**Kick-off memo: wafer dicing saw**

Chip makers on small and mixed lots need a floor-standing automatic saw with one blade. It cuts hand-loaded silicon wafers into dies under running water. We plan 200 a year, as a premium product.

**Work**
- 150 mm wafers, 0.675 mm thick, taped on standard 228 mm film frames. Every street is cut, in both directions.
- Standard hub blades, 55.56 mm outside and 19.05 mm bore, at up to 35,000 rpm. Allow 10 N of cutting force.
- Cuts within 0.01 mm of the street's middle and of the set depth.
- Two wafers an hour at 2 mm pitch and 30 mm/s.
- 3 L/min of cutting water. None may reach the drives, even with the drain blocked. No oil or grease may reach the wafer.

**Place**
- Floor plot 600 mm wide and 1,100 mm deep, height 1.8 m, with everything that sticks out. At most 500 kg dry.
- Clean room at 20 to 25 °C.
- Customer's services: 200 V three-phase; air at 0.5 to 0.6 MPa and deionised water at 0.3 MPa, both Rc 1/4; 32 mm drain hose; 60 mm mist duct.

**People**
- Hands must not reach the turning blade, in loading or in cutting.
- Access for a blade change opens with one hand, under 40 N, and stays open.
- Front and sides open for service without tools, and opening them cuts the drives' power.

We are a small builder of precision machines. Special tooling must pay for itself at this volume, and final fitting is done by a few skilled people.

The designer's answer:

**What the wafer asks of the axes**

A street at the wafer's edge lies 75 mm from its middle. At full depth the blade's half chord is √(2 × 27.78 × 0.725) ≈ 6.3 mm, so the feed must run 81 mm past the middle each way.

- X, the cutting feed, has 240 mm between buffers. The blade stands 144 mm left of the loading position, which leaves 91 mm beyond it before the limit sensor.
- Y, the index, reaches at least 79 mm each way between sensors.
- Z lifts the blade 24 mm clear of the wafer.
- Theta turns the wafer 90° for the second set of streets.

Cutting torque is 10 N × 0.0278 m = 0.28 N m. The spindle motor is rated at 0.48 N m.

**Who moves, and where things go**

| Question | Chosen | Alternative | Why it loses |
|---|---|---|---|
| Electrics | Under the base and on a shelf over the Y and Z axes | Cabinet beside | The 352 mm box added to 543 mm makes 895 mm; the plot has 600 |
| Y axis | Carries the spindle | Carries the table | Frame plus travel is 393 mm against 279 mm of pan. Depth grows from 987 to 1,101 mm, past the plot's 1,100, and the way covers must seal in two directions |
| Spindle bearings | Air | Greased ball | A 25 mm bore at 35,000 rpm gives 875,000 mm/min, hard continuous duty for grease, and escaping grease lands on the wafer |
| Base | Cored, ribbed iron | Solid iron | About 36 L, or 260 kg, against an estimated 145 kg; the machine would pass 500 kg |
| Loading | Separate bay beside the cutting chamber | Under the hood | The blade would have to stop for every wafer |

The base stands on four pads on a welded tube frame and carries all axes, so the loop from blade to chuck passes through no sheet metal. Each linear axis has two size 20 rails, four blocks and a 16 mm ball screw. X has a 5 mm lead: 300 mm/s is 3,600 rpm, under the servo's 4,500. Y and Z use steppers with 4 and 2 mm leads; Z has a brake.

**A long spindle nose**

The wafer's middle is 120 mm in front of the wall. Y adds 83.5 mm, and the ribs and hinge parts behind the wall need room. The clamp therefore begins 242 mm behind the blade, which is the price of moving Y with the spindle.

Three 25 × 50 mm air journals sit in the nose's 36 mm bore and one of 32 × 60 mm sits beside the motor, all with 0.015 mm gaps. I estimate the first critical speed at 43,500 rpm with air at 0.55 MPa, only 9% over the 40,000 that the inverter's 667 Hz would give. Its top frequency is therefore locked at 583 Hz, or 35,000 rpm, which leaves 24%, or about 18% at 0.5 MPa if the films' stiffness falls with the pressure: 43,500 × √(0.5 / 0.55) ≈ 41,500 rpm.

The floating shaft also finds the blade's height. Its brushes are insulated, so their circuit closes only when the blade touches the chuck's rim.

A flat keeps the nose within 25 mm below the axis. With a new blade touching the chuck, the nose stands 2.8 mm over the chuck and 2.0 mm over the wafer.

**Holding the wafer**

A porous ceramic plate 160 mm across holds the whole wafer, and still holds the tape flat once the wafer is in dies. At 60 kPa the pull is 0.0201 m² × 60,000 = 1,200 N, against 10 N of cutting. On one 2 mm die it is only 0.24 N, so there the tape's glue must hold, which is to be tested.

**Slurry on one side, drives on the other**

The X drive lies under a stainless pan. The theta post rises through a collared slot, covered by a travelling cover and two bellows. Y and Z stand behind the back wall. On its wet side a shutter rides on the spindle's nose and a wiper strips it. A chute returns what gets past.

If the drain blocks, a level switch 18 mm under the collar's top has the controller lift the blade, cut the spindle's power and shut both water valves. That leaves about 91,700 mm² × 18 mm = 1.65 L, or 25 s at 4 L/min. With the cooling water led into the pan as well, even 8 L/min in all leaves 12 s.

**Hands, hood and bay**

A sprung lock holds the hood shut. It is released only when a monitor reads no voltage from the spindle motor, so a coasting blade stays locked in. Two torque hinges hold the hood open. In the bay, a finger bar hangs 5 mm over the chuck.

Front and side panels hang on magnets. Each holds in a switch, and removing one drops the main contactor. The inverter holds its charge for a while after that, so its terminals and the servo amplifier's lie under screwed-on covers of 1.6 mm FR4, with a hole for each wire.

**Pieces at 200 a year**

| Family | Material | Process and what it asks |
|---|---|---|
| Frame, cage | S235 tube and angle | Sawn, drilled, welded; few sections |
| Panels, console, electronics box | DC01 | Laser, press brake, powder coat; no press tools |
| Pan, wall, hood, apron | 304 | Laser, brake, TIG; seams within the torch's reach |
| Base, column, spindle clamp | Cast iron | Sand cast, machined; draft, even walls, stock on seats |
| X, Y and Z slides | Cast iron | Milled and ground; plain plates without cores |
| Drive housings, cartridges | C45 | Milled or turned; bores in line in one set-up |
| Theta shaft, chuck, spindle housing | 303 | Turned, then ground, lapped or honed on seats |
| Spindle shaft, blade flange | 420 | Turned, hardened, ground, balanced |
| Journals, thrust plates | Bronze CuSn12 | Turned, drilled, honed or lapped |
| Guards, microscope | 6061-T6 | Milled; microscope anodised |
| Shutter, guides | Acetal | Cut or milled |
| Terminal covers | FR4 sheet | Routed and drilled |
| Microscope cover, key mat | ABS, silicone | Moulded; both repeat curves or thin webs that are slow to cut |

Bought: rails, screws, motors, bearings, bellows, drag chains, optics, cameras, monitor, inverter, switchgear, valves, hinges and the hood's lock.

**Order of building**

1. Weld the frame, fit feet, bolt down the base.
2. Build X and theta, then Y, then the column with Z on it.
3. Lower the water case over the theta post; fit covers, bellows and chuck.
4. Build the spindle apart, pass it through the wall and clamp it. Add guard and blade.
5. Fit partition, microscope, apron and hood.
6. Set on the cage, then electrics, services and console. Panels go on last.

**Check against the brief**

Three changes needed before release aren't in the model yet: it still has no scale on Y or board input for one, separate water inlets and drain outlets with an ejector that isn't raised, and no locked cover on the bay.

| Target | Verdict |
|---|---|
| Plot and height | Met: 543 mm wide over the hood's coiled cord, 987 mm deep over the outlets, 1,616 mm high with the lamp upright |
| 500 kg | Met on the estimate of 430 kg; to be weighed |
| All streets, both directions | Met: 79 mm of Y for 75, 91 mm of X for 81 |
| Blade and 35,000 rpm | Blade seat fits and the capped speed is the 35,000 asked for; run-up to be tested at 0.5 MPa, where the air films are softest, as half-speed whirl is not worked out |
| 10 N cutting force | Torque met: 0.48 N m for 0.28. Load and stiffness of the air bearings to be tested |
| 0.01 mm position and depth | **Missed** in position; depth to be tested. Y has no scale, and a screw 5 K warmer than the base moves its nut 187 × 11.5e-6 × 5 = 0.011 mm; realign after warm-up. Before release Y needs a linear scale, and the controller board an input for it; where scale and reading head fit beside the saddle, and how the controller corrects the stepper, are still to be worked out. The scale can't see the spindle's shaft, which lengthens 247 × 10.3e-6 × 5 = 0.013 mm when 5 K warmer, so realigning after warm-up stays, and the drift that follows is to be tested |
| Two wafers an hour | 150 streets at about 7.7 s (162 mm at 30 mm/s is 5.4 s, plus lift, return and step) take 19 min, leaving 11 to load and align; to be tested |
| 3 L/min | To be tested: two meters of 2 L/min allow 4, but the pressure drop to the nozzles is not worked out |
| Dry drives | Level cut-off provided; wipers and seals to be tested |
| No oil or grease on the wafer | To be tested: the greased linear axes lie under the pan or behind the wall, and theta's bearings inside their post under the chuck, but the microscope's small focus rail stands over the loading bay, inside its sleeve |
| Services, 20 to 25 °C | **Missed** for water and drain; the 200 V inlet, Rc 1/4 air union and 60 mm duct match. Running on 0.5 MPa of air is to be tested, and the cabinet's heat in a room at 25 °C to be worked out. The spindle's cooling water needs a second inlet from the water supply, and its return and the vacuum ejector's exhaust need two more hoses to the drain. Before release, feed both waters from one inlet, raise the ejector above the pan, and lead its exhaust and the spindle's return into the pan above the level switch, so that all leaves by one 32 mm outlet and a blocked drain can't flood the ejector; the level switch already shuts both water valves. The ejector's new place and the fall of both hoses are still to be worked out, and back-pressure and the chuck's vacuum are to be tested |
| Hands off the blade | **Missed** in the bay. While the table is away cutting, the way under the finger bar is open. For release it needs a cover that clears the microscope's travel, leaves the stop button in reach when open, locks before the table leaves the bay and frees only on its return; a light guard or plain switch would let a hand in while the blade coasts |
| Hood under 40 N, stays open | To be tested; hinge friction takes 4.4 / 0.361 = 12 N and the hood's weight adds to it |
| Tool-free access cuts power | Met at front and sides; the mains side of the contactor stays live and the inverter needs time to discharge. Terminals ahead of the contactor are finger-safe; the inverter's and servo amplifier's lie under screwed-on covers |
| 200 a year, premium | Processes are chosen for the volume but not costed; whether the casting patterns and the two moulds pay for themselves, and the hours of final fitting, are to be worked out before release |

Two more trade-offs remain. The blade stands only 0.88 mm out of its hub, so a through cut in a 0.675 mm wafer leaves about 0.15 mm for wear. Brushes and grease points are behind the side panels, so machines in a row need a gap for service.

design.py (build123d, millimetres) builds the pieces and their assembly, and ends with product, the parts list, where each made piece names the folder of its shop programs. Its other words: bodies: what moves as one, the first standing still; joins: how the copies of a body hold; joints: a tree, each at 0 in the pose drawn; stops: copies that meet at the end of a range; couples: gears, screws, belts and cables; followers: pushed along until they touch; cables: drawn only; order: each copy with the way it comes from, and how far; show: about six seconds of the product at work; slings: cloth or cord fast to two bodies; yearly: how many are made in a year; spec: the ratings, loads, sizes and flows of such a product; drives: what moves each axis; tools: tool points with their payload; unit: two parts of one bought reducer or screw. Part 1 of 8:

FILE: design.py
"""Single-spindle automatic dicing saw for 150 mm wafers.

x runs to the right, y back from the face of the console, z up from the floor. Turned, repeated and
bought pieces are built about their own axis or seat; castings and sheet work that stand in one
place only are dimensioned from those three datum faces, as on the maker's drawings.
"""

from collections import defaultdict
from dataclasses import dataclass, replace
from functools import cache
from itertools import accumulate
from math import cos, degrees, radians, sin, sqrt, tan

from build123d import *


X, Y, Z = Vector(1, 0, 0), Vector(0, 1, 0), Vector(0, 0, 1)
ADD, CUT = Mode.ADD, Mode.SUBTRACT
SIDES = (-1, 1)

# ---------------------------------------------------------------- cabinet
half, top, back = 250, 1355, 538
front, wall_back = -280, 25  # the pan's front, and the back of the console and of the water case
skin, heavy_skin = 1.5, 2
panel_depth, panel_foot, seam, upper_foot, upper_top = 18, 45, 736, 740, 1333
cover_depth = 20
front_panel_depth, front_panel_top = 20, 733
notch_end, notch_z, notch_width = -214, 651, 50
catch_width, catch_height, catch_depth = 20, 45, 18.5
front_catch_x = 215
cover_switch_zs, cover_switch_h, cover_plunger = (655, 880), 14, (15, 6)  # an interlock behind each panel that hangs on magnets
hatch_half, hatch_lap, lower_hatch_z, upper_hatch_z, gauge_window = 194, 14, (114, 380), (1135, 1315), 42

# ---------------------------------------------------------------- lower frame
frame_half, frame_back = 230, 445
tube_w, tube_h, tube_wall, tube_r = 50, 100, 3, 5
tube_x = frame_half - tube_w / 2
sill_z, beam_z = 50, 375
sill_top, beam_top = sill_z + tube_h, beam_z + tube_h
leg_ys = (-50, 395)
cross_sill_ys, cross_sill_h, cross_sill_wall, cross_sill_r = (-225, 150, 410), 25, 2, 3
foot_ys, foot_plate = (-115, 395), 10
sill_catch_ys = (-240, 410)
pad_x, pad_d, pad_h = 140, 50, 20
boss_d, boss_l = 16, 12  # welded into the beams, where a thread carries load
beam_window, beam_window_r = 76, 8

# ---------------------------------------------------------------- cage of angle
angle_leg, angle_wall = 30, 4
post_backs = (59, 526)
cage_back, cage_top = post_backs[1], top - skin
post_ys = [y - angle_leg / 2 for y in post_backs]
post_x = frame_half - angle_leg / 2
shelf_z = 1077
shelf_top = shelf_z + heavy_skin
post_hole_zs = (seam - skin - catch_height / 2, 770, upper_top - skin - catch_height / 2)
foot_rail_x, foot_rail_ys, cover_stud_inset = post_x - 2, (135, 420), 8
side_rail_y, mid_rail_z, brace_h = (post_backs[0], cage_back - angle_leg), 790, 85
hanger_x, hanger_w, hanger_h, hanger_reach = 204, 46, 33, 13

# ---------------------------------------------------------------- console
console_half, console_foot, console_r = 247.5, 1075, 10
screen_x, drive_slot_x, window_z = (-4, 181), (-91, -35), (1146, 1288)
meter_xs, meter_z, meter_w, meter_h, meter_depth, meter_knob_z, bonnet_h = (-220, -196), 1200, 23.5, 105, 20, 43, 11
bonnet_thread, bonnet_thread_l, meter_port_l = (10, 1), 6, 16
gauge_x, gauge_z, gauge_circle = -138, 1182, 63
switch_x, lamp_z, key_z, volume_z, stop_z = 215, 1280, 1240, 1199, 1152
switch_depth, seat_magnet_x = 27, -14  # the stop and key switches end short of the cage's post
lug_x, lug_w, tongue_xs, screen_t = 140, 30, (-120, 100), 3

# ---------------------------------------------------------------- units on the shelf
monitor_at, monitor_size = Vector(88, 28, shelf_top), (222, 260, 228)
inverter_at, inverter_size, heat_sink_h = Vector(-155, 75, shelf_top), (120, 325, 150), 32
bracket_x, bracket_y, bracket_top = -66, (62, 260), 1255
lamp_house_at, disk_at = Vector(-161, 75, bracket_top), Vector(bracket_x, 25, 1200)
mains_y, mains_x, din_z = 455, (-125, 190), 1190
protector_x, filter_x, breaker_x, control_x, contactor_x, terminal_x, inlet_z = -96, -48, 10, 47, 80, 140, 1110
safety_x, safety_z, safety_rail_l, relay_size = 45, 1232, 90, (22.5, 99, 90, 5)  # the short rail on the plate's front
standstill_x, relay_x = safety_x - 11.5, safety_x + 11.5
mains_trunk, mains_trunk_zs = (240, 30, 40), (1113, 1267)  # length, width and height of the trunking below and above the rail
buzzer_at = Vector(60, 345, shelf_top)
pole_rise, pole_d, pole_l, pole_lug, pole_lean, pole_fold = 16, 25, 187, 8, 23, 89
pole_at = Vector(181, 440, top + pole_rise)

# ---------------------------------------------------------------- water case, hood and apron
case_half, pan_floor, rim_z, rim_width, wall_foot, wall_top = 248, 738, 850, 10, 830, 1072
pan_inside = pan_floor + skin
corner_bar = 3  # fills each corner of the pan, where the bends leave it open
wall_half, corner_ys = case_half - skin - corner_bar, (front + corner_bar / 2, skin - corner_bar / 2)
hood_right, hood_front, hood_foot, hood_skirt = 41, -302, 853, 24
seam_y, seam_z, slope = -46, 1043, 31
hood_mid = (hood_right - case_half) / 2
pane_half, pane_s, pane_lap, pane_t, drip_s, drip_t = 120.5, (-263, -55), 10, 4, -199, 3
seal_t = hood_foot - rim_z
handle_xs, handle_z, handle_out, handle_d, handle_r = (-217, -67), 880, 43, 10, 15
handle_strip_l, handle_strip_z, handle_strip_t = 270, (870, 886), 3
hinge_xs, hinge_s, hinge_n, hood_swing = (hood_mid - 85, hood_mid + 85), 20, -9, 95
hinge_bar_x, hinge_bar_z, hinge_bar_t, stop_pin = (skin - case_half, 20), (1014, 1067), 6, (-12, 4)
hinge_w, hinge_neck, hinge_rail_s, hinge_rail_t, hinge_ear_s = 30, (24, 28), (-38, -3.5), 4, -130
tie_d, tie_l, tie_z = 14, wall_back - skin - hinge_bar_t, 1057
wall_rib_xs, wall_rib_z, wall_rib_depth, wall_rib_t = (-200, -95), (742, 1040), 20, 3
gutter_s, gutter_w, gutter_foot, gutter_floor, gutter_lip = (-258, -2), 13, -44, -32, -14
gutter_stud_n, gutter_stud_pitch = -39, 60
interlock_x, interlock_size, interlock_top, low_screw_z = -140, (84, 30, 38), 848, 820
hood_lip_x, hood_lip_z, hood_lip_leg, hood_lip_l, hood_lip_fall = (7 - case_half, hood_right - 4), 869, 11, 30, 20
lock_key_w, lock_key_t, lock_key_l, lock_key_turn = 16, 2, 25, 31  # its blade lies along the hood's swing
cord_y, cord_z = -268, 858
partition_foot, partition_edge = 812, 865
finger_bar_y, finger_bar_z, finger_bar_t, finger_bar_ear = (-268, -8), (844, 870), 6, (-50, 885)  # its edge is 5 over the chuck
port_x, port_z, wiper_t = (45, 178), (852, 1044), 2
curtain_foot, stud_d, stud_l, side_wiper_x = 838, 3, 10, (port_x[1], 194)
spindle_slot_half, spindle_slot_z = 42, (838, 956)
shutter_half, shutter_z, shutter_t, shutter_guide_z = 48, (-64, 96), 3, (845, 965)
shutter_gap, shutter_play, lip_grip = shutter_t + 0.3, 0.15, 0.3  # round the nose, the shutter is that much larger and its wiper that much smaller, a side
nose_wiper_half, nose_wiper_z, nose_wiper_t, wiper_plate_t, wiper_plate_foot = 41, (-33, 66), 1.5, 1, -20
chute_z, chute_half, chute_h, chute_y, chute_fall = 776, 40, 10, (-4, 185), 4
slot_half, collar_half, collar_top = 190, 60, 772
level_at, level_thread = Vector(-140, 0, 754), (10, 1)  # the switch trips 18 under the collar's top
bellows_end, bellows_half, bellows_z, pleats, fold_w = 232, 82, (752, 788), 14, 12
lip_w, lip_screw = 12, 7.5
drain_x, drain_y, drain_d, hose_d, hose_bend = -tube_x, -250, 32, 38, 45
beam_mid, drain_z, drain_fall = beam_z + tube_h / 2, 435, 2.5  # the hose falls all the way to its outlet
duct_x, duct_z, duct_d = -160, 940, 60
pillar_x, pillar_ys = 216, (-217, -8)
pillar_flats, pillar_l, pillar_thread, pillar_stud_l, washer_t = 12, pan_floor - beam_top, 13, 20, 1.6
apron_front, apron_chin, apron_heel = -425, 794, -303
apron_hole_at, apron_hole_d = (231, -287), 3
apron_rail_zs, apron_rail_t, apron_washer_t = (839.5, 790), 4, 0.8
keypad_at, keypad_size, keypad_well = Vector(83, -355, rim_z), (290, 98), (277, 80)
keypad_way, keypad_plug = (180, -291), (102, -21)
key_pitch, key_size, key_gap, key_top, bezel_t = (16.5, 18), (14.5, 14), 4, 4, 3
key_groups = (4, 7, 12)  # the columns at which a new group begins
well_depth, mat_t, web_t, web_w, plunger_d, plunger_gap, switch_h = 5, 2.5, 0.4, 1.5, 4, 0.2, 1.5
keypad_board_z, keypad_r, board_hole = -well_depth - mat_t - 1.6, 3, 3.2

# ---------------------------------------------------------------- base and feed axes
base_foot = beam_top + pad_h
x_bed_half, x_bed_y, x_seat = 220, (-208, -18), 601
y_bed_x, y_bed_back, y_seat = (-160, 190), 470, 680
cast_wall, cast_r, stock, small_stock, draft, pocket_draft = 22, 6, 4, 2.5, 1, 2
land_edge, deck_drop, eye_spots = -72, 5, [(x, y) for x in (-120, 172) for y in (60, 300)]
table_x, table_y = 120, -120
x_stroke, y_reach, z_stroke, theta_swing = 240, (-83.5, 81.5), 28.2, 380  # from buffer to buffer
rail_w, rail_h, rail_pitch = 20, 18, 60  # size 20 profile rail
block_l, block_w, guide_h, block_holes = 74, 44, 30, (36, 32)
shoulder_h, tooling_d = 3, 6.6  # the edges that the master rail and its blocks are set against; the holes that hold a piece on the mill
screw_w, channel_w = -5, -37  # the ball screw's axis and the floor under it, from the rail seat
housing_l, housing_half, ear_half, ear_h, ear_v = 58, 30, 44, 12, 37.5
cartridge_u, cartridge_d, cartridge_circle, cap_t = (44, 64), 56, 46, 5  # the thrust bearings' cartridge
nip_gap = 0.6  # a bearing cap stands this far off its housing, and so bears on the outer ring at any width of the bearings
stop_pin_d, stop_pin_l, buffer_d, buffer_bore = 8.01, 24, 12, 7.7  # the pins are 8 m6, in holes of 8 H7
sensor_l, sensor_w, sensor_trip, sensor_gap = 25, 8, 4, 1  # a limit sensor trips when its dog has come 4 along its side
dog_l, dog_w, dog_screw_w = 16, (3, 42), 37
tail_u, tail_l, tail_seat, nut_l, nut_circle = 360, 18, 5, 30, 38
motor_square, motor_holes, motor_pilot, housing_bore = 60, 50, 36, 36.02
thrust_bearing, tail_bearing, theta_bearing = (12, 28, 8), (10, 26, 8), (30, 55, 13)  # bore, outside, width
screw_hole, nut_bore, coupling_window, lead_in = 23, 28.05, (9, 43), 0.5
x_slide_t, y_saddle_t, z_slide_t = 21, 26, 16
tray_half, tray_front, tray_top = 165, -242, 603
y_tray_y, y_tray_spots, y_bracket_y, y_bracket_t = (150, 432), [(-125, y) for y in (165, 370)], (289, 327), 3
column_x, column_y, column_top, column_wall, column_web = (72, 170), (95, 285), 975, 18, 125
column_ear, column_way, column_way_d = 1025, (85, 1000), 20
column_foot = y_seat + guide_h + y_saddle_t


@dataclass(frozen=True)
class Feed:
    """A feed axis in its own frame: u runs from the motor's face along the screw, w rises from the rail seat."""

    name: str
    plane: Plane
    gauge: float  # from the screw to each rail
    rail: tuple  # where the rails begin and end
    carriage: float  # the carriage's middle
    spread: float  # from there to each pair of blocks
    nut: float
    travel: tuple
    lead: float
    screw_end: float
    motor_l: float
    side: int  # of the stop pins, the limit sensors and their dogs
    edge: float  # from the screw to the carriage's edge on that side
    overrun: tuple  # at each end, from where the limit sensor trips to the buffer

    @property
    def frame(self):
        return self.plane.location

    @property
    def has_tail(self):
        return self.screw_end > tail_u

    @property
    def channel_half(self):
        return self.gauge - 19

    @property
    def rail_l(self):
        return self.rail[1] - self.rail[0]

    @property
    def blocks(self):
        return [(self.carriage + i * self.spread, j * self.gauge) for j in SIDES for i in SIDES]

    @property
    def reach(self):
        """Where the end faces of the blocks stand at the two ends of travel."""
        return [self.carriage + way * (self.spread + block_l / 2) + end for way, end in zip(SIDES, self.travel)]


x_motor_face, y_motor_face, y_screw_x, z_screw_y = -158, 455, 50, 182
x_feed = Feed("X", Plane((x_motor_face, table_y, x_seat), X, Z), 65, (-52, 368), table_x - x_motor_face, 40, 328, (-x_stroke, 0), 5, 375, 80, 1, 88, (5, 5))
y_feed = Feed("Y", Plane((y_screw_x, y_motor_face, y_seat), -Y, Z), 100, (43, 443), 243, 78, 243, (-y_reach[1], -y_reach[0]), 4, 375, 60, 1, 125, (2.5, 2.5))
# Z is homed at the top. It runs its last 2 mm down at 3 mm/s: the buffer holds the flange only 1 off the wafer.
z_feed = Feed("Z", Plane((column_x[0], z_screw_y, column_top), -Z, -X), 65, (5, 225), 105, 40, 105, (0, z_stroke), 2, 166, 85, -1, 87, (2.5, 0.5))
FEEDS = (x_feed, y_feed, z_feed)


@dataclass(frozen=True)
class Chain:
    """A drag chain in its own frame: u runs from its loop toward its two ends, w rises from its tray."""

    plane: Plane
    wide: float
    high: float
    wall: float
    pitch: float
    radius: float
    loop: float  # the middle of the loop
    ends: tuple  # the fixed one on the tray, and the moving one above it
    screw_d: int
    screw_vs: tuple

    @property
    def top(self):
        """The underside of the upper run."""
        return self.plane.origin.Z + 2 * self.radius


x_chain = Chain(Plane((0, -222, tray_top), X, Z), 16, 14, 1.5, 15, 22, -24, (90, table_x + 7), 3, (0,))
y_chain = Chain(Plane((-138, 0, y_seat + heavy_skin), Y, Z), 56, 20, 1.5, 25, 80, 240, (340, 325), 4, (-15, 15))
chain_y = x_chain.plane.origin.Y


# ---------------------------------------------------------------- theta and chuck: heights from the top of the X slide
theta_z = x_seat + guide_h + x_slide_t
post_d, post_h, post_flange, flange_d, post_bore, spot_face = 104, 138, 10, 140, 84, 1.5
theta_motor_h, reducer_h, web_h, output_d = 6, 46, 70, 12
theta_bearing_hs, theta_bearing_l, vacuum_h, grub_h = (90, 125), theta_bearing[2], 114, 76.5
post_ways = [(X, vacuum_h, 9), (-X, grub_h, 6), (-Y, 26, 14)]  # for the vacuum elbow, the set screw's key and the motor's cable
home_thread, home_r, home_face, home_seat, home_spot = (5, 0.5), (13.6, 28), 49, 12, (6, 3)  # the theta home sensor, and the spot on the shaft that it sees
theta_foot, theta_thread, vacuum_d, spigot_d, spigot_h = web_h + 2, (82, 89), 5, 20, 3
seal_d, seal_pitch, seal_groove, elbow_r = 54.96, 12, (33.4, 2.6), 26.5
support_h, chuck_h, chuck_top = 156, 171, 187  # Z reaches 1 past the chuck's face, for a worn blade
support_d, groove_d, groove_h, vacuum_circles, chuck_seal_seat = 120, 3, 1, (50, 95, 140), (11, 1.15)
cover_half, cover_bore = (75, 86), 78
chuck_d, chuck_rim, porous_d, porous_t, ledge_drop = 222, 186, 160, 6, 3  # wafer chuck 150
chuck_dowel, finger_room, ledge_t = (-35, 0), (20, 99), 8.5
skirt_d, skirt_bore, skirt_foot, lock_h, lock_l, lock_groove, lock_depth, lock_edge = 136, support_d + 0.1, 160, 165.4, 10, (163, 167), 2, 0.8  # how the chuck is screwed to its support
gasket_t, gasket_gap = 1, 0.8  # as cut, and as squeezed
cover_h = post_h + gasket_gap
cover_collar_d, cover_collar_h, cap_seal_d = 100, 12, 71
ring_cord, ring_room, ring_groove = 1.5, 1.15, 2  # the O-rings of the theta cap and of the spindle's barrel
splash_x, splash_half, splash_notch, splash_h = -82, 112, 86, (172.5, 184)
magnet_spots = [(i * 89, j * 52) for i in SIDES for j in SIDES]
frame_bore, frame_d, frame_flats, frame_t = 194, 228, 212, 1.2  # film frame 150
frame_pins = ((-60.4, 88), (63.5, 86))
wafer_d, wafer_t, wafer_flat, tape_t, street, kerf_depth = 150, 0.675, 57.5, 0.1, 25, 0.5

# ---------------------------------------------------------------- air spindle: lengths from the blade
blade_at = Vector(-24, table_y, 894)
blade_d, blade_bore, blade_t, hub_t = 55.56, 19.05, 0.04, 4.5  # hub blade
nose_d, nose_bore, nose_s, barrel_d, barrel_bore, barrel_s, spindle_end = 76, 36, 18, 80, 66, 210, 398
nose_half, nose_under = 30, 25  # the nose's flats: one at each side, and one that passes over the wafer
# At 0.55 MPa each journal in the nose gives 14 N a micron, and the one beside the motor 22.
# With the nose bending from the clamp, and the guard on its tip, the first critical speed is 43,500 rpm.
journal_d, journal_l, journal_ss, air_gap, orifice = 25, 50, (22, 76, 180), 0.015, 0.4
motor_journal_d, motor_journal_l, vent_room, orifice_inset, orifice_l = 32, 60, (54, 4), 8, 3.5
thrust_s, thrust_t, collar_t, collar_d = 235, 12, 10, 50
collar_s = thrust_s + thrust_t
thrust_end = collar_s + collar_t + thrust_t
jacket_s = thrust_end + vent_room[1] + motor_journal_l
motor_s, motor_l, stator_d, slots, slot_d, slot_circle = 344, 40, 52, 12, 6.3, 35.3
end_turn_l, end_turn_d, liner_t, liner_cuff = 9, 47, 0.2, 0.5
rotor_d, magnet_d, rotor_seat, rotor_shoulder, balance_t, sleeve_lap = 26, 24, 16, 22, 4, 1.5
key_flats, key_depth = 4, 5  # the socket in the shaft's nose, by which it is held
taper = ((5, -11), (6.9, 8))  # 1 in 5
nose_tip, nose_thread, flange_front, hub_thread, flange_relief = -19, (8, 1), -12, (18, 1), 0.6
nose_air_r, barrel_air_r, water_r, passage_d, jacket_ring_ss = 21.5, 36.5, 29, 3, (5, spindle_end - jacket_s - 5)
nose_waist, orifice_circle, feed_d, feed_z, feed_depth, water_depth = 34, 41, 2.5, 8, 14, 18
vent_s, air_groove_w, air_groove_bevel, seal_inset, reservoir_d = thrust_end + vent_room[1] / 2, 4, 0.5, 3, 63
air_vents = ((nose_half, journal_ss[1] - 2, X), (nose_half, 170, X), (barrel_d / 2, thrust_s - 3, X), (barrel_d / 2, vent_s, Y))  # for the spent air between one bearing and the next
barrel_end = spindle_end - 0.03  # the jacket is ground to suit the measured stack, and stands 0.02 to 0.04 proud, so that the rear cap clamps it
rear_cap_l, brush_s, brush_angle, brush_thread, gland_at, gland_thread, vent_at = 25, 7, 22.5, (8, 0.75), (0, 19), (12, 1.5), (0, -16)
clamp_half, clamp_height, clamp_screw_z, clamp_gap, cap_r, cap_ear = 60, 62, 51, 2, 52, 21
guard_face, guard_front, guard_pivot, guard_swing, guard_pin = 11, -10, (-42, 24), 60, 10
knob_d, knob_h, knob_l, knob_thread = 16, 6, nose_s - guard_front - 0.5, 9
nozzle_d, nozzle_bore, nozzle_l, edge_bore, jets, jet_d, plug_l = 3, 2, 54, 1.5, (37, 41, 45), 0.8, 3
jet_dip = 35  # the side jets meet the blade's rim where it is in the wafer
guard_radius, detector_d, detector_screw_r, feed_bore, nozzle_face, throat_x, track_depth = 30.5, 10, 36, 4.2, -34, 34, 4.5
nozzle_y, nozzle_z, edge_nozzle_z, side_feed, edge_feed, detector_r = 7, -22.5, -13, (-44, -20), (41, -13), 41
prong_r, detector_end, detector_thread, detector_lift = (26.3, 31), 53, (10, 0.5), 16  # the beam passes 1 from the prongs' tips
elbow_out, elbow_l = 6.5, 18
pipe_xs, pipe_z, pipe_d, pipe_bore, pipe_l, pipe_socket, pipe_seat_d, union_leg = (8, 20), 48, 6, 4, 208, 8, 6.1, 13  # the two water pipes over the spindle's nose
pipe_block_x, pipe_block_y, pipe_block_t, pipe_port_y, lead_way, lead_d = (-23, 21), (103, 152), 8, 115, (14, 57), 3

# ---------------------------------------------------------------- microscope
sleeve_x, sleeve_z, sleeve_front, sleeve_rim = (47.5, column_x[1] + skin), (878, column_ear + skin), -100, 3
sleeve_hole_at, sleeve_hole_d = (-86, 884), 4
arm_x, arm_z, arm_front, arm_flute = (107, 154), (942, 988), -77, 8
focus_face, focus_rail_x, focus_z, focus_foot = -89, 128, 951, (891.1, 910)
optic_xs, optic_z, optic_half = (72, 102), (928, 975), 18
image_distance, c_mount_back, extension_l, camera_d, camera_l = 150, 17.5, 40, 29, 40  # RMS shoulder to image, and C-mount flange to sensor
fold_z = optic_z[0] + image_distance - c_mount_back - extension_l - optic_half
tower_x, tower_top = (optic_xs[0] - 16, optic_xs[1] + 16), fold_z + 15
wheel_x, wheel_d, wheel_drop, wheel_t, wheel_flutes = 152, 32, 16, 8, 30
focus_travel, focus_pitch, wheel_stem, flute_d, flute_circle = 2, 0.5, 13, 2, 32.6
RMS_THREAD, C_MOUNT, light_guide_d, optic_bore, optic_ear = (20.32, 0.706), (25.4, 0.794), 20, 16, 10
ferrule_d, ferrule_l, ferrule_screw_l, mirror_cell, fold_window = (19.95, 12), (10, 16), 12, (15.9, 12, 24), 10
nose_x, nose_foot, nose_r = (50, 170), 888, 3
nose_wall = 2.5
blow_xs, blow_y, blow_tip, blow_d = (85, 117), table_y - 24, 876, 8
blow_bores, blow_step = (2.5, 4), 14
blow_block_x, blow_block_z, blow_thread = (78, 124), (optic_z[0], optic_z[0] + 11), (1.5, 5.5)

# ---------------------------------------------------------------- electronics box and services
box_half, box_z, box_back = 176, (sill_z + cross_sill_h, 395), frame_back - 2
box_floor = box_z[0] + heavy_skin
box_seam = box_z[1] - 25  # roof and tub are welded edge to edge
rack_x, rack_y, rack_z, guide_t = (-150, 84), (-200, -20), (152, 288), 12
card_slots, card_pitch, card_l, card_t, card_groove, groove_w = 8, 28, 160, 1.6, 3, 2
card_plug, peg_inset = 28, 4.7
transformer_at, supply_at, amplifier_at = Vector(0, 260, box_floor), Vector(-55, 70, box_floor), Vector(138, -130, box_floor)
box_hatch_y, box_hatch_z = (8, 337), (156, 364)  # in the box's left wall, between the legs
service_face, service_z, leg_hole_zs = frame_back + heavy_skin, (70, 370), (200, 325)
standoff_d, standoff_l, standoff_thread = 12, cage_back - service_face, 9
standoff_at, service_way, valve_strip_at = [(side * 200, 100) for side in SIDES], (8, 345), (8, 305)
fan_at, regulator_at, manifold_at, regulator_elbow = (125, 130), (8, 205), (123, 205), 36
port_out, port_reach, unit_h, unit_depth = 24, 26, 36, 34  # the tubes lie in one plane over the plate
manifold_l, manifold_h, manifold_pitch, manifold_thread, manifold_thread_l, manifold_foot = 106, 20, 26, (10, 1), 8, 20
union_z, valve_z, branch_z, branch_pitch = 95, 268, 335, 12
cut_x, return_x, cool_x = -160, -114, -68  # cutting water, and the spindle's cooling water out and in
bearing_air_x, dry_x, blow_x, vacuum_x = [manifold_at[0] + manifold_pitch * k for k in (-1.5, -0.5, 0.5, 1.5)]
ejector_at = ((blow_x + vacuum_x) / 2, branch_z)
ejector_w, exhaust_l, exhaust_at = 46, 9, (212, 150)  # the ejector blows out to the floor drain
unions_at = [(x, union_z) for x in (regulator_at[0] - regulator_elbow, cut_x, cool_x, return_x)] + [exhaust_at]
trunk_w, trunk_h, trunk_wall, trunk_pitch, trunk_bead = 80, 25, 2, 20, (0.8, 4)  # slotted cable trunking
riser_z, riser_lid_z, box_trunk_y, box_trunk_z = (beam_top + 5, shelf_z - 5), (560, 840), (-120, 220), 320
clip_pad, clip_bore, clip_h = 19, 14, 9  # cable clips
tube_post_y, tube_rail_z, air_run_z, roof_run_x, side_run_z, earth_run_x = 509, 1060, 450, 160, 455, -70  # where the clipped lines run


# ================================================================ features
def span(middle, size):
    return middle - size / 2, middle + size / 2


def both(reach):
    return -reach, reach


def middle(pair):
    return (pair[0] + pair[1]) / 2


def size(pair):
    return pair[1] - pair[0]


def ring(circle, count, z=0, start=0):
    """Points on a bolt circle about the z axis."""
    turns = [radians(start + 360 * k / count) for k in range(count)]
    return [(circle / 2 * cos(a), circle / 2 * sin(a), z) for a in turns]


def row(count, pitch, centre=0):
    return [centre + pitch * (k - (count - 1) / 2) for k in range(count)]


def on_slope(s, n=0):
    """(y, z) of the place s up the hood's slope from its seam, and n above its face."""
    a = radians(slope)
    return seam_y + s * cos(a) - n * sin(a), seam_z + s * sin(a) + n * cos(a)


def under_slope(y, n=0):
    """(y, z) at that y, n above the hood's face."""
    return y, seam_z + (y - seam_y) * tan(radians(slope)) + n / cos(radians(slope))


class C(float):
    """A chamfer of 45 degrees, where a sketch's corner would name its radius."""


def outline(points):
    """A sketch through corners (u, v); (u, v, radius) is rounded, and (u, v, C(size)) chamfered."""
    with BuildSketch() as sketch:
        Polygon(*[p[:2] for p in points], align=None)
        for bevelled, amount in sorted({(isinstance(p[2], C), p[2]) for p in points if len(p) > 2}):
            corners = [Vector(*p[:2]) for p in points if p[2:] == (amount,) and isinstance(p[2], C) == bevelled]
            (chamfer if bevelled else fillet)([v for v in sketch.vertices() if Vector(v) in corners], amount)
    return sketch.sketch


def pad(u, v, radius=0):
    """A rectangular sketch over two ranges."""
    with BuildSketch() as sketch:
        with Locations((middle(u), middle(v))):
            RectangleRounded(size(u), size(v), radius) if radius else Rectangle(size(u), size(v))
    return sketch.sketch


def faces_of(points, t):
    """Both faces of a sheet that is folded at points and lies to their left. A third number is the inside radius; else it is t."""
    near, far = [], []
    places = [Vector(*p[:2]) for p in points]
    ways = [(b - a).normalized() for a, b in zip(places, places[1:])]
    for point, place, come, go in zip(points, places, [ways[0], *ways], [*ways, ways[-1]]):
        other = place + Z.cross(come + go) * (t / (1 + come.dot(go)))
        r, turn = (point[2] if len(point) > 2 else t), come.cross(go).Z
        radii = ((), ()) if abs(turn) < 1e-9 else ((r + t,), (r,)) if turn > 0 else ((r,), (r + t,))
        near.append((place.X, place.Y, *radii[0]))
        far.append((other.X, other.Y, *radii[1]))
    return near, far


def folded(points, t):
    """The section of a folded sheet."""
    near, far = faces_of(points, t)
    return outline(near + far[::-1])


def prism(sketch, axis, reach, mode=ADD):
    """Extrudes a sketch over a range of X (sketched in y, z), Y (in x, z) or Z (in x, y)."""
    plane = Plane.YZ if axis == X else Plane.XZ if axis == Y else Plane.XY
    add([Solid.extrude(face, axis * size(reach)) for face in sketch.moved(Pos(axis * reach[0]) * plane.location).faces()], mode=mode)


def turned(profile, mode=ADD):
    """Revolves corners (r, z) about the z axis."""
    revolve(Plane.XZ * outline(profile), Axis.Z, mode=mode)


def drafted(sketch, plane, height, angle=draft, radius=0, mode=ADD):
    """A boss or pocket of a casting. It narrows as it leaves the plane, and its far edges have that radius."""
    with BuildPart() as lump:
        extrude(sketch, height, dir=Z, taper=angle)
        if radius:
            fillet(lump.faces().sort_by(Axis.Z)[-1].edges(), radius)
    add(plane.location * lump.part, mode=mode)


def bush(outside, inside, z, mode=ADD):
    turned([(inside / 2, z[0]), (outside / 2, z[0]), (outside / 2, z[1]), (inside / 2, z[1])], mode)


def chamfered_bush(outside, inside, z, edge=0.3):
    turned([(r, h, C(edge)) for r, h in ((inside / 2, z[0]), (outside / 2, z[0]), (outside / 2, z[1]), (inside / 2, z[1]))])


def block(x, y, z, mode=ADD):
    with Locations((middle(x), middle(y), middle(z))):
        Box(abs(size(x)), abs(size(y)), abs(size(z)), mode=mode)


def blocks(centres, sizes, mode=ADD):
    with Locations(*centres):
        Box(*sizes, mode=mode)


def rod(starts, way, d, length, mode=ADD):
    """A cylinder from one point, or from each of a list."""
    with Locations(*[Plane(p, z_dir=way).location for p in (starts if isinstance(starts, list) else [starts])]):
        Cylinder(d / 2, length, align=(Align.CENTER, Align.CENTER, Align.MIN), mode=mode)


def bore(starts, way, d, depth):
    rod(starts, way, d, depth, CUT)


def drilled(starts, way, d, depth):
    """A hole that ends in the drill's point."""
    bore(starts, way, d, depth)
    with Locations(*[Plane(Vector(p) + way * depth, z_dir=way).location for p in (starts if isinstance(starts, list) else [starts])]):
        Cone(d / 2, 0, 0.3 * d, align=(Align.CENTER, Align.CENTER, Align.MIN), mode=CUT)


def seat_bore(start, way, d, depth):
    """A bore that something fits, with its lead-in."""
    bore(start, way, d, depth)
    with Locations(Plane(start, z_dir=way).location):
        Cone(d / 2 + lead_in, d / 2, lead_in, align=(Align.CENTER, Align.CENTER, Align.MIN), mode=CUT)


def hexagon(flats, z, mode=ADD):
    with BuildSketch() as sketch:
        RegularPolygon(flats / 2, 6, major_radius=False)
    prism(sketch.sketch, Z, z, mode)


def flange(a, b, out, up, leg, t, inset=(0, 0)):
    """Folds a sheet that runs toward out by a right angle toward up. a and b are the ends of the sharp outer corner; the bend stops inset short of them."""
    a, b, along = Vector(a), Vector(b), out.cross(up)
    if along.dot(b - a) < 0:
        a, b, inset = b, a, inset[::-1]
    plane, length = Plane(a, x_dir=out, z_dir=along), (b - a).length
    extrude(plane * pad((-2 * t, 0), (0, t)), length, dir=along, mode=CUT)
    extrude(plane.offset(inset[0]) * folded([(-2.2 * t, 0), (0, 0), (0, 2.2 * t)], t), length - sum(inset), dir=along)
    extrude(plane * pad((-t, 0), (2 * t, leg)), length, dir=along)


def tray(x, y, z, up, sides, t):
    """A sheet that fills a box and is open toward up, with a flange on each of the sides. Earlier flanges lap over later ones."""
    centre, gap = Vector(middle(x), middle(y), middle(z)), 0.2

    def reach(way):
        return abs(way.dot(Vector(size(x), size(y), size(z)))) / 2

    floor = centre - up * reach(up)
    blocks([floor + up * (t / 2)], [t if abs(way.dot(up)) > 0.5 else 2 * reach(way) for way in (X, Y, Z)])
    for k, out in enumerate(sides):
        ends, inset = [], []
        for way in (out.cross(up), up.cross(out)):
            short = t + gap if way in sides[:k] else 0
            ends.append(floor + out * reach(out) + way * (reach(way) - short))
            inset.append(2 * t - short if way in sides else 0)
        flange(*ends, out, up, 2 * reach(up), t, inset)


# ================================================================ screws
PITCH = {3: 0.5, 4: 0.7, 5: 0.8, 6: 1, 8: 1.25, 10: 1.5, 12: 1.75, 16: 2}
CLEARANCE = {3: 3.4, 4: 4.5, 5: 5.5, 6: 6.6, 8: 9, 10: 11}
COUNTERBORE = {3: 6.5, 4: 8, 5: 10, 6: 11, 8: 15}
CLINCH_HOLE, CLINCH_BODY = {3: 4.2, 4: 5.4, 5: 6.4}, {3: (6.3, 1.5), 4: (7.9, 2), 5: (8.7, 2)}  # self-clinching nuts
rivet_nut_d, rivet_nut_l, rivet_nut_thread = 6, 8, 4.5  # M4, as set
STANDARD = {"Cap": "ISO4762", "Button": "ISO7380"}
HEADS = {"Cap": {3: (5.5, 2.5), 4: (7, 3), 5: (8.5, 4), 6: (10, 5), 8: (13, 6), 10: (16, 8)}, "Button": {3: (5.7, 2), 4: (7.6, 2.5), 5: (9.5, 3), 6: (10.5, 4)}}
SCREW_SETS, NUT_SETS = defaultdict(list), defaultdict(list)


def tapped(mouths, way, d, depth, pitch=None):
    """A thread that deep, in a core hole two pitches deeper."""
    pitch = pitch or PITCH[d]
    bore(mouths, way, d, depth)
    bore(mouths, way, d - pitch, depth + 2 * pitch)


def reamed(mouths, way, d, depth):
    """A pin's hole, with its pilot drilled deeper."""
    bore(mouths, way, d, depth)
    bore(mouths, way, round(d - (0.15 if d < 6 else 0.3), 1), depth + 1.5)


@dataclass
class Dowels:
    """Pins on a joint face. They are pressed into one piece, by half their length as a rule; they point that way, and slip into the other."""

    d: int
    length: float
    way: Vector
    spots: list
    sunk: float = 0

    def __post_init__(self):
        self.sunk = self.sunk or self.length / 2

    @property
    def tight(self):
        return round(self.d - (0.02 if self.d < 6 else 0.01), 2)  # the larger pins stand in cast iron, which bears less

    @property
    def free(self):
        return self.d + 0.02

    @property
    def places(self):
        return [facing(Vector(spot) - self.way * self.sunk, self.way) for spot in self.spots]

    def pressed(self):
        reamed(self.spots, -self.way, self.tight, self.sunk)

    def slipped(self, depth=None):
        reamed(self.spots, self.way, self.free, depth or self.length / 2 + 1)


@dataclass
class Holes:
    """A pattern of screws: the seats of their heads, the way they point, and the thickness that they clamp."""

    d: int
    length: float
    grip: float
    way: Vector
    seats: list

    def at(self, frame):
        plane = Plane(frame)
        way = plane.from_local_coords(self.way) - plane.origin
        return Holes(self.d, self.length, self.grip, way, [plane.from_local_coords(Vector(p)) for p in self.seats])

    def only(self, *picks):
        return Holes(self.d, self.length, self.grip, self.way, [self.seats[k] for k in picks])

    def clear(self, sunk=0):
        """Clearance holes, with a counterbore that deep."""
        bore(list(self.seats), self.way, CLEARANCE[self.d], self.grip)
        if sunk:
            bore(list(self.seats), -self.way, COUNTERBORE[self.d], sunk)

    @property
    def mouths(self):
        return [Vector(p) + self.way * self.grip for p in self.seats]

    @property
    def thread_depth(self):
        """Two pitches past the screw's tip."""
        return self.length - self.grip + 2 * PITCH[self.d]

    def tap(self):
        tapped(self.mouths, self.way, self.d, self.thread_depth)

    def threads(self):
        """The same, as a bought unit lists them."""
        return [thread(False, self.d, PITCH[self.d], mouth, mouth + self.way * self.thread_depth) for mouth in self.mouths]


class Screws(Holes):
    """Screws that are fitted in a pattern, once in each of the frames. The pieces are named by head and size."""

    def __init__(self, head, holes, *frames):
        placed = [holes.at(frame) for frame in frames or [Location()]]
        super().__init__(holes.d, holes.length, holes.grip, placed[0].way, [seat for one in placed for seat in one.seats])
        self.head, label = head, f"{head} screw M{holes.d}x{holes.length}"
        before = sum(len(other.seats) for other in SCREW_SETS[label])
        self.names = [f"{label}-{before + k + 1}" for k in range(len(self.seats))]
        SCREW_SETS[label].append(self)


class Nuts:
    """Captive nuts in a piece, for a pattern of screws: clinch nuts behind a sheet that thick, or else rivet nuts in a tube's wall."""

    def __init__(self, host, holes, t=0):
        self.host, self.holes, self.t = host, holes, t
        self.side = holes.way if t else -holes.way  # from which they are put in
        self.places = [facing(mouth + holes.way * t, self.side) for mouth in holes.mouths]
        label = f"{'Clinch' if t else 'Rivet'} nut M{holes.d}"
        before = sum(len(other.places) for other in NUT_SETS[label])
        self.names = [f"{label}-{before + k + 1}" for k in range(len(self.places))]
        NUT_SETS[label].append(self)


def thread(male, d, pitch, start, end):
    return {"male": male, "d": d, "pitch": pitch, "from": list(Vector(start)), "to": list(Vector(end))}


def facing(at, way, x_dir=None):
    """A place whose z axis points that way."""
    return Plane(at, x_dir=x_dir, z_dir=way).location


# ---------------------------------------------------------------- places
UP_SLOPE, SLOPE_NORMAL = Vector(0, cos(radians(slope)), sin(radians(slope))), Vector(0, -sin(radians(slope)), cos(radians(slope)))
slope_frame = facing((hood_mid, seam_y, seam_z), SLOPE_NORMAL, X)
hinge_y, hinge_z = on_slope(hinge_s, hinge_n)
hinge_places = [Pos(x, hinge_y, hinge_z) for x in hinge_xs]
theta = Pos(table_x, table_y, theta_z)
head = Pos(blade_at)
spindle = facing(blade_at, Y, X)
keypad = Pos(keypad_at)
meter_places = [facing((x, 0, meter_z), -Y, X) for x in meter_xs]
gauge_place = facing((gauge_x, 0, gauge_z), -Y, X)
lamp_place, key_place, volume_place, stop_place = [facing((switch_x, 0, z), -Y, X) for z in (lamp_z, key_z, volume_z, stop_z)]
catch_reach = pan_floor - front_panel_top + skin + catch_height / 2  # from a bracket's foot to its screw
front_catch_zs = (sill_top + catch_reach, pan_floor - catch_reach)
front_catch_y = front - 1 - front_panel_depth + skin + catch_depth
side_catch_spots = [(y, sill_z + tube_h / 2) for y in sill_catch_ys] + [(y, z) for z in post_hole_zs for y in post_ys]
left_catches, right_catches = [[facing((side * frame_half, y, z), X * side, Z) for y, z in side_catch_spots] for side in SIDES]
front_catches = [facing((side * front_catch_x, front_catch_y, z), -Y, Z) for z in front_catch_zs for side in SIDES]
cover_switch_places = [facing((side * frame_half, post_ys[0], z), X * side, Z) for side in SIDES for z in cover_switch_zs]
cover_switch_places.append(facing((front_catch_x, front_catch_y, beam_top + catch_reach), -Y, Z))
supply_place = Pos(supply_at) * Rot(Z=-90)  # its terminals look at the box's hatch
pad_spots = [(side * pad_x, y) for y in leg_ys for side in SIDES]
foot_spots = [(side * tube_x, y) for side in SIDES for y in foot_ys]
pillar_spots = [(side * pillar_x, y) for side in SIDES for y in pillar_ys]
cage_spots = [(side * foot_rail_x, y) for side in SIDES for y in foot_rail_ys]
hanger_places, lug_places = [[Pos(side * x, wall_back, top - heavy_skin) for side in SIDES] for x in (hanger_x, lug_x)]
shutter_guide_places = [Pos(blade_at.X + side * shutter_half, 0, middle(shutter_guide_z)) * Rot(X=180, Y=90 - 90 * side) for side in SIDES]
shutter_place, chute_place = Pos(blade_at.X, -shutter_t, blade_at.Z), Pos(blade_at.X, 0, chute_z) * Rot(X=chute_fall)
card_xs, filled_slots = row(card_slots, card_pitch, middle(rack_x)), (0, 2, 3, 4, 5, 6)
card_places = [facing((x - card_t / 2, rack_y[0] + card_l / 2, middle(rack_z)), X, Y) for x in card_xs]
card_h = size(rack_z) + 2 * card_groove - 0.4
rack_side_places = [Pos(x, middle(rack_y), box_floor) * Rot(Z=turn) for x, turn in zip(rack_x, (180, 0))]
din_face = mains_y + heavy_skin
din_place, safety_rail_place = Pos(middle(mains_x), din_face, din_z), Pos(safety_x, mains_y, safety_z) * Rot(Z=180)
DRAIN_WAY = Y.rotate(Axis.X, -drain_fall)
drain_knee = Vector(drain_x, drain_y + hose_bend, drain_z + hose_bend) - X.cross(DRAIN_WAY) * hose_bend
lip_frame = Pos(interlock_x, hood_front + skin, hood_lip_z) * Rot(X=-hood_lip_fall)
bellows_xs = [(-bellows_end, table_x - cover_half[0]), (table_x + cover_half[0], bellows_end)]
bellows_places = [facing((x[0], table_y, bellows_z[0]), X, Y) for x in bellows_xs]


def on_drain(y):
    """The place on the falling part of the drain at that y."""
    return facing(drain_knee + DRAIN_WAY * ((y - drain_knee.Y) / DRAIN_WAY.Y), DRAIN_WAY, X)


def on_service(spot):
    return facing((spot[0], service_face, spot[1]), Y, -X)


strip_places = [Pos(160, 330, shelf_top), facing((125, column_y[1], 945), Y, X), on_service(valve_strip_at)]  # console, head and valves
strip_places.append(Pos(-foot_rail_x, middle(side_rail_y), beam_top + angle_wall) * Rot(Z=90))  # X axis
earth_at, box_earth_at, case_earth_at = Vector(172, din_face, 1115), Vector(140, 360, box_floor), Vector(-125, skin + hinge_bar_t, 1028)
cage_earth_at, base_earth_at = Vector(165, 491, shelf_top), Vector(170, 448, y_seat)
spindle_earth_place = spindle * Pos(Z=spindle_end + rear_cap_l) * Rot(Z=135)
riser_place = facing((frame_half - angle_wall, middle(side_rail_y), middle(riser_z)), -X, Z)
box_trunk_place = facing((box_half - heavy_skin, middle(box_trunk_y), box_trunk_z), -X, Y)
mains_trunk_places = [facing((0, din_face, z), Y, X) for z in mains_trunk_zs]
air_valve_places = [on_service((x, valve_z)) for x in (vacuum_x, blow_x, dry_x)]
water_valve_places, branch_places = [[on_service((x, z)) for x in xs] for xs, z in (((cut_x, cool_x), valve_z), ((cut_x, dry_x), branch_z))]
pressure_place, flow_place, manifold_place = [on_service(spot) for spot in ((bearing_air_x, valve_z), (return_x, valve_z), manifold_at)]
manifold_ends = [facing((side * manifold_l / 2, 0, port_out), X * side) for side in (1, -1)]  # the inlet, and the plug

manifold_outlets = [facing((x, manifold_h / 2, port_out), Y) for x in row(4, manifold_pitch)]
gutter_places = [slope_frame * Pos(side * (hood_right - skin - hood_mid), middle(gutter_s)) * Rot(Z=90 + 90 * side) for side in SIDES]
pipe_seats = [Vector(blade_at.X + x, pipe_block_y[0] + pipe_socket, blade_at.Z + pipe_z) for x in pipe_xs]
pipe_block_top = blade_at.Z + clamp_height + pipe_block_t
pipe_ports = [Vector(seat.X, pipe_port_y, pipe_block_top) for seat in pipe_seats]
pipe_union_places = [facing(seat - Y * (pipe_l + union_leg / 2), Y, way) for seat, way in zip(pipe_seats, (-X, X - Z))]
ferrule_at = Vector(middle(optic_xs), table_y + optic_half, focus_z)
CLIPS = {  # by the piece that they stick on
    "Post-2": [facing((angle_wall - frame_half, tube_post_y, z), X, Z) for z in (620, 850, 980)],
    "Post-4": [facing((frame_half - angle_wall, tube_post_y, z), -X, Z) for z in (830, 940)],
    "Side rail-1": [facing((angle_wall - frame_half, y, tube_rail_z), X, Y) for y in (400, 200)],
    "Shelf-1": [facing((earth_run_x, y, shelf_z), -Z, Y) for y in (320, 160)],
    "Foot rail-2": [facing((foot_rail_x, y, beam_top + angle_wall), Z, Y) for y in (105, 190, 385)],
    "Left beam-1": [facing((-frame_half, y, side_run_z), -X, Y) for y in (-140, 40, 160)],
    "Cross beam-2": [facing((x, frame_back, air_run_z), Y, X) for x in (30, -40)],
    "Box roof-1": [facing((roof_run_x, y, box_z[1]), Z, Y) for y in (400, 150, -100)],
}


def stops_of(feed):
    return [(u + way * buffer_d / 2, feed.side * (feed.gauge + 16), 0) for way, u in zip(SIDES, feed.reach)]


def stop_dowels(feed):
    return Dowels(stop_pin_d, stop_pin_l, feed.plane.z_dir, [feed.plane.from_local_coords(at) for at in stops_of(feed)])


def sensors_of(feed):
    v = feed.side * (feed.edge + heavy_skin + sensor_gap + sensor_w / 2)
    return [(u + way * (sensor_l / 2 - sensor_trip - overrun), v, 0) for way, u, overrun in zip(SIDES, feed.reach, feed.overrun)]


def dogs_of(feed):
    """On the carriage's edge, each flush with the end of a guide block."""
    ends = both(feed.spread + block_l / 2 - dog_l / 2)
    return [feed.frame * facing((feed.carriage + u, feed.side * feed.edge, dog_screw_w), Y * feed.side, X * -feed.side) for u in ends]


def rail_holes(length):
    return Holes(5, 20, 9.5, -Z, [(u, 0, 9.5) for u in row(int((length - 20) // rail_pitch) + 1, rail_pitch, length / 2)])


def rails_of(feed):
    return [feed.frame * Pos(feed.rail[0], side * feed.gauge) for side in SIDES]


key_xs = [x + key_gap * (sum(k >= first for first in key_groups) - 1.5) for k, x in enumerate(row(15, key_pitch[0]))]
key_ys = row(4, -key_pitch[1])


def keys():
    """The middles of the keys, by their width: four groups, of four rows."""
    wide, blank = key_size[0], {(4, 1), (6, 1), (4, 3), (6, 3), (2, 3), (3, 3)}
    return {wide: [(x, y) for i, x in enumerate(key_xs) for j, y in enumerate(key_ys) if (i, j) not in blank], wide + key_pitch[0]: [(middle(key_xs[2:4]), key_ys[3])]}


# ---------------------------------------------------------------- screws of the feed axes, in an axis's frame
block_holes_at = [(i * block_holes[0] / 2, j * block_holes[1] / 2) for i in SIDES for j in SIDES]
carriage_holes = Holes(5, 16, 11, -Z, [(u, v, guide_h + 11) for u, v in block_holes_at])
housing_holes = Holes(5, 20, ear_h, -Z, [(u, side * ear_v, channel_w + ear_h) for u in (16, 52) for side in SIDES])
tail_holes = Holes(5, 20, ear_h, -Z, [(tail_l / 2, side * ear_v, channel_w + ear_h) for side in SIDES])
motor_holes_4 = Holes(4, 16, 6, X, [(-6, i * motor_holes / 2, screw_w + j * motor_holes / 2) for i in SIDES for j in SIDES])
cap_holes = Holes(4, 20, cartridge_u[1] + cap_t - housing_l, -X, [(cartridge_u[1] + cap_t, v, screw_w + w) for v, w, _ in ring(cartridge_circle, 4, start=45)])
nut_holes = Holes(5, 20, 10, -X, [(nut_l / 2 + 10, v, screw_w + w) for v, w, _ in ring(nut_circle, 4, start=45)])
nut_block_holes = Holes(5, 20, 11, -Z, [(i * 8, j * 18, guide_h - shoulder_h + 11) for i in SIDES for j in SIDES])
sensor_holes = Holes(3, 20, 12, -Z, [(0, 0, 12)])
dog_holes = Holes(3, 8, heavy_skin, -Z, [(u, 0, heavy_skin) for u in both(3.5)])
rail_screws = {f.name: Screws("Cap", rail_holes(f.rail_l), *rails_of(f)) for f in FEEDS}
carriage_screws = {f.name: Screws("Cap", carriage_holes, *[f.frame * Pos(at) for at in f.blocks]) for f in FEEDS}
housing_screws = {f.name: Screws("Cap", housing_holes, f.frame) for f in FEEDS}
tail_screws = {f.name: Screws("Cap", tail_holes, f.frame * Pos(tail_u, 0)) for f in FEEDS if f.has_tail}
motor_screws = {f.name: Screws("Cap", motor_holes_4, f.frame) for f in FEEDS}
cap_screws = {f.name: Screws("Button", cap_holes, f.frame) for f in FEEDS}
nut_screws = {f.name: Screws("Cap", nut_holes, f.frame * Pos(f.nut, 0)) for f in FEEDS}
nut_block_screws = {f.name: Screws("Cap", nut_block_holes, f.frame * Pos(f.nut, 0)) for f in FEEDS}
sensor_screws = {f.name: Screws("Cap", sensor_holes, *[f.frame * Pos(at) for at in sensors_of(f)]) for f in FEEDS}
dog_screws = {f.name: Screws("Button", dog_holes, *dogs_of(f)) for f in FEEDS}

# ---------------------------------------------------------------- screws of frame, base and table
base_screws = Screws("Cap", Holes(10, 45, tube_wall + pad_h, Z, [(x, y, beam_top - tube_wall) for x, y in pad_spots]))
cage_screws = Screws("Cap", Holes(6, 12, angle_wall, -Z, [(x, y, beam_top + angle_wall) for x, y in cage_spots]))
tie_screws = Screws("Cap", Holes(6, 16, angle_wall, -Y, [(x, wall_back + angle_wall, tie_z) for x in hinge_xs]))
column_screws = Screws("Cap", Holes(8, 35, 22, -Z, [(x, y, column_foot + 22) for x, y in ((150, 134), (135, 182), (158, 182), (135, 244), (158, 244))]))
tray_screws = Screws("Cap", Holes(5, 12, heavy_skin, Y, [(side * (tray_half - 10), x_bed_y[0] - heavy_skin, 585) for side in SIDES]))
eye_holes = Holes(12, 28, 0, -Z, [(x, y, y_seat) for x, y in eye_spots])  # for the eye bolts that lift the base
connector_screws = Screws("Button", Holes(4, 6, 2, Y, [(x, tray_front - 2, 588) for x in (80, 133)]))
slide_front, saddle_side = table_y - 90, y_screw_x - y_feed.edge
chain_bracket_screws = Screws("Button", Holes(3, 8, heavy_skin, Y, [(table_x + side * 12, slide_front - heavy_skin, x_chain.top - 11) for side in SIDES]))
y_tray_screws = Screws("Button", Holes(5, 10, heavy_skin, -Z, [(x, y, y_seat + heavy_skin) for x, y in y_tray_spots]))
y_bracket_screws = Screws("Button", Holes(5, 10, y_bracket_t, X, [(saddle_side - y_bracket_t, y, column_foot - y_saddle_t / 2) for y in span(middle(y_bracket_y), 24)]))


def chain_holes(chain):
    """In its fixed end, and in its moving end."""
    ends = zip(chain.ends, (0, 2 * chain.radius), (6, 2 * chain.screw_d))
    return [Holes(chain.screw_d, length, chain.wall, -Z, [(u - 7, v, w + chain.wall) for v in chain.screw_vs]) for u, w, length in ends]


(chain_foot_screw, chain_head_screw), (y_foot_screws, y_head_screws) = [[Screws("Button", holes, chain.plane.location) for holes in chain_holes(chain)] for chain in (x_chain, y_chain)]
post_holes = Holes(6, 20, post_flange, -Z, ring(flange_d - 16, 4, post_flange, 45))
reducer_holes = Holes(4, 30, web_h - reducer_h, Z, ring(62, 4, reducer_h, 30))
theta_cap_holes = Holes(3, 12, 6, -Z, ring(66, 4, post_h + 6, 45))
water_cover_holes = Holes(4, 10, skin + gasket_gap, -Z, ring(88, 4, cover_h + skin, 45))
support_holes = Holes(5, 16, 8, -Z, ring(45, 4, support_h + 8, 45))
post_screws, reducer_screws, support_screws = [Screws("Cap", h, theta) for h in (post_holes, reducer_holes, support_holes)]
post_dowels, chuck_pin = Dowels(6, 16, Z, ring(flange_d - 16, 2, 0, 90)), Dowels(4, 10, Z, [(*chuck_dowel, chuck_h)])
slide_dowels = Dowels(6, 16, Z, [(theta * Pos(spot)).position for spot in post_dowels.spots])
column_dowels = Dowels(6, 16, Z, [(95, y, column_foot) for y in (125, 250)])
theta_cap_screws, water_cover_screws = [Screws("Button", h, theta) for h in (theta_cap_holes, water_cover_holes)]

# ---------------------------------------------------------------- screws of spindle and microscope
z_slide_face = column_x[0] - guide_h - z_slide_t
saddle_screws = Screws("Cap", Holes(8, 30, 18, X, [(z_slide_face - 18, z_screw_y + i * 22, blade_at.Z + j * clamp_screw_z) for i in SIDES for j in SIDES]))
saddle_dowels = Dowels(6, 16, -X, [(z_slide_face, z_screw_y, z) for z in span(blade_at.Z, 2 * clamp_screw_z)])
jacket_pin = Dowels(3, 8, Z, [(0, water_r, spindle_end)])
clamp_screws = Screws("Cap", Holes(8, 40, cap_ear + clamp_gap / 2, X, [(blade_at.X - cap_ear, z_screw_y + i * 48, blade_at.Z + j * clamp_screw_z) for i in SIDES for j in SIDES]))
rear_cap_holes = Holes(4, 35, spindle_end + rear_cap_l - barrel_end, -Z, ring(2 * barrel_air_r, 4, spindle_end + rear_cap_l, 45))
rear_cap_screws = Screws("Cap", rear_cap_holes, spindle)
guard_holes = Holes(3, 10, 4, Y, [(x, nose_s - 4, z) for x, z, _ in ring(2 * nose_air_r, 4, start=45)])
nose_holes = Holes(3, 10, 4, Z, ring(2 * nose_air_r, 4, nose_s - 4, 45))
guard_screws = Screws("Cap", guard_holes, head)
pipe_block_screws = Screws("Cap", Holes(4, 16, pipe_block_t, -Z, [(x, pipe_block_y[1] - 6, pipe_block_top) for x in both(12)]))
arm_screws = Screws("Cap", Holes(5, 20, 12, Y, [(x, column_y[0] - 12, z) for x in (arm_x[0] - 10, arm_x[1] + 10) for z in (arm_z[0] + 8, arm_z[1] - 8)]))
focus_bracket_screws = Screws("Cap", Holes(5, 16, 6, Y, [(x, arm_front - 6, z) for x in (arm_x[0] + 7, arm_x[1] - 7) for z in (arm_z[0] + 8, arm_z[1] - 18)]))
focus_rail_screws = Screws("Cap", Holes(3, 10, 4, Y, [(focus_rail_x, focus_face - 4, z) for z in row(3, 25, focus_z)]))
optic_screws = Screws("Cap", Holes(3, 30, 27, Y, [(focus_rail_x + i * 10, table_y + optic_half - 27, focus_z + j * 7.5) for i in SIDES for j in SIDES]))
blow_screws = Screws("Button", Holes(3, 16, 2 * (table_y - optic_half - blow_y), Y, [(x, 2 * blow_y + optic_half - table_y, middle(blow_block_z)) for x in span(middle(blow_xs), 14)]))
sleeve_top_screws = Screws("Button", Holes(4, 8, skin, -Z, [(x, column_y[0] + column_wall / 2, sleeve_z[1]) for x in (90, 150)]))
sleeve_side_screws = Screws("Button", Holes(4, 8, skin, -X, [(sleeve_x[1], column_y[0] + column_wall / 2, z) for z in (895, 925)]))
nose_seat = nose_foot + 0.4  # on the drafted underside
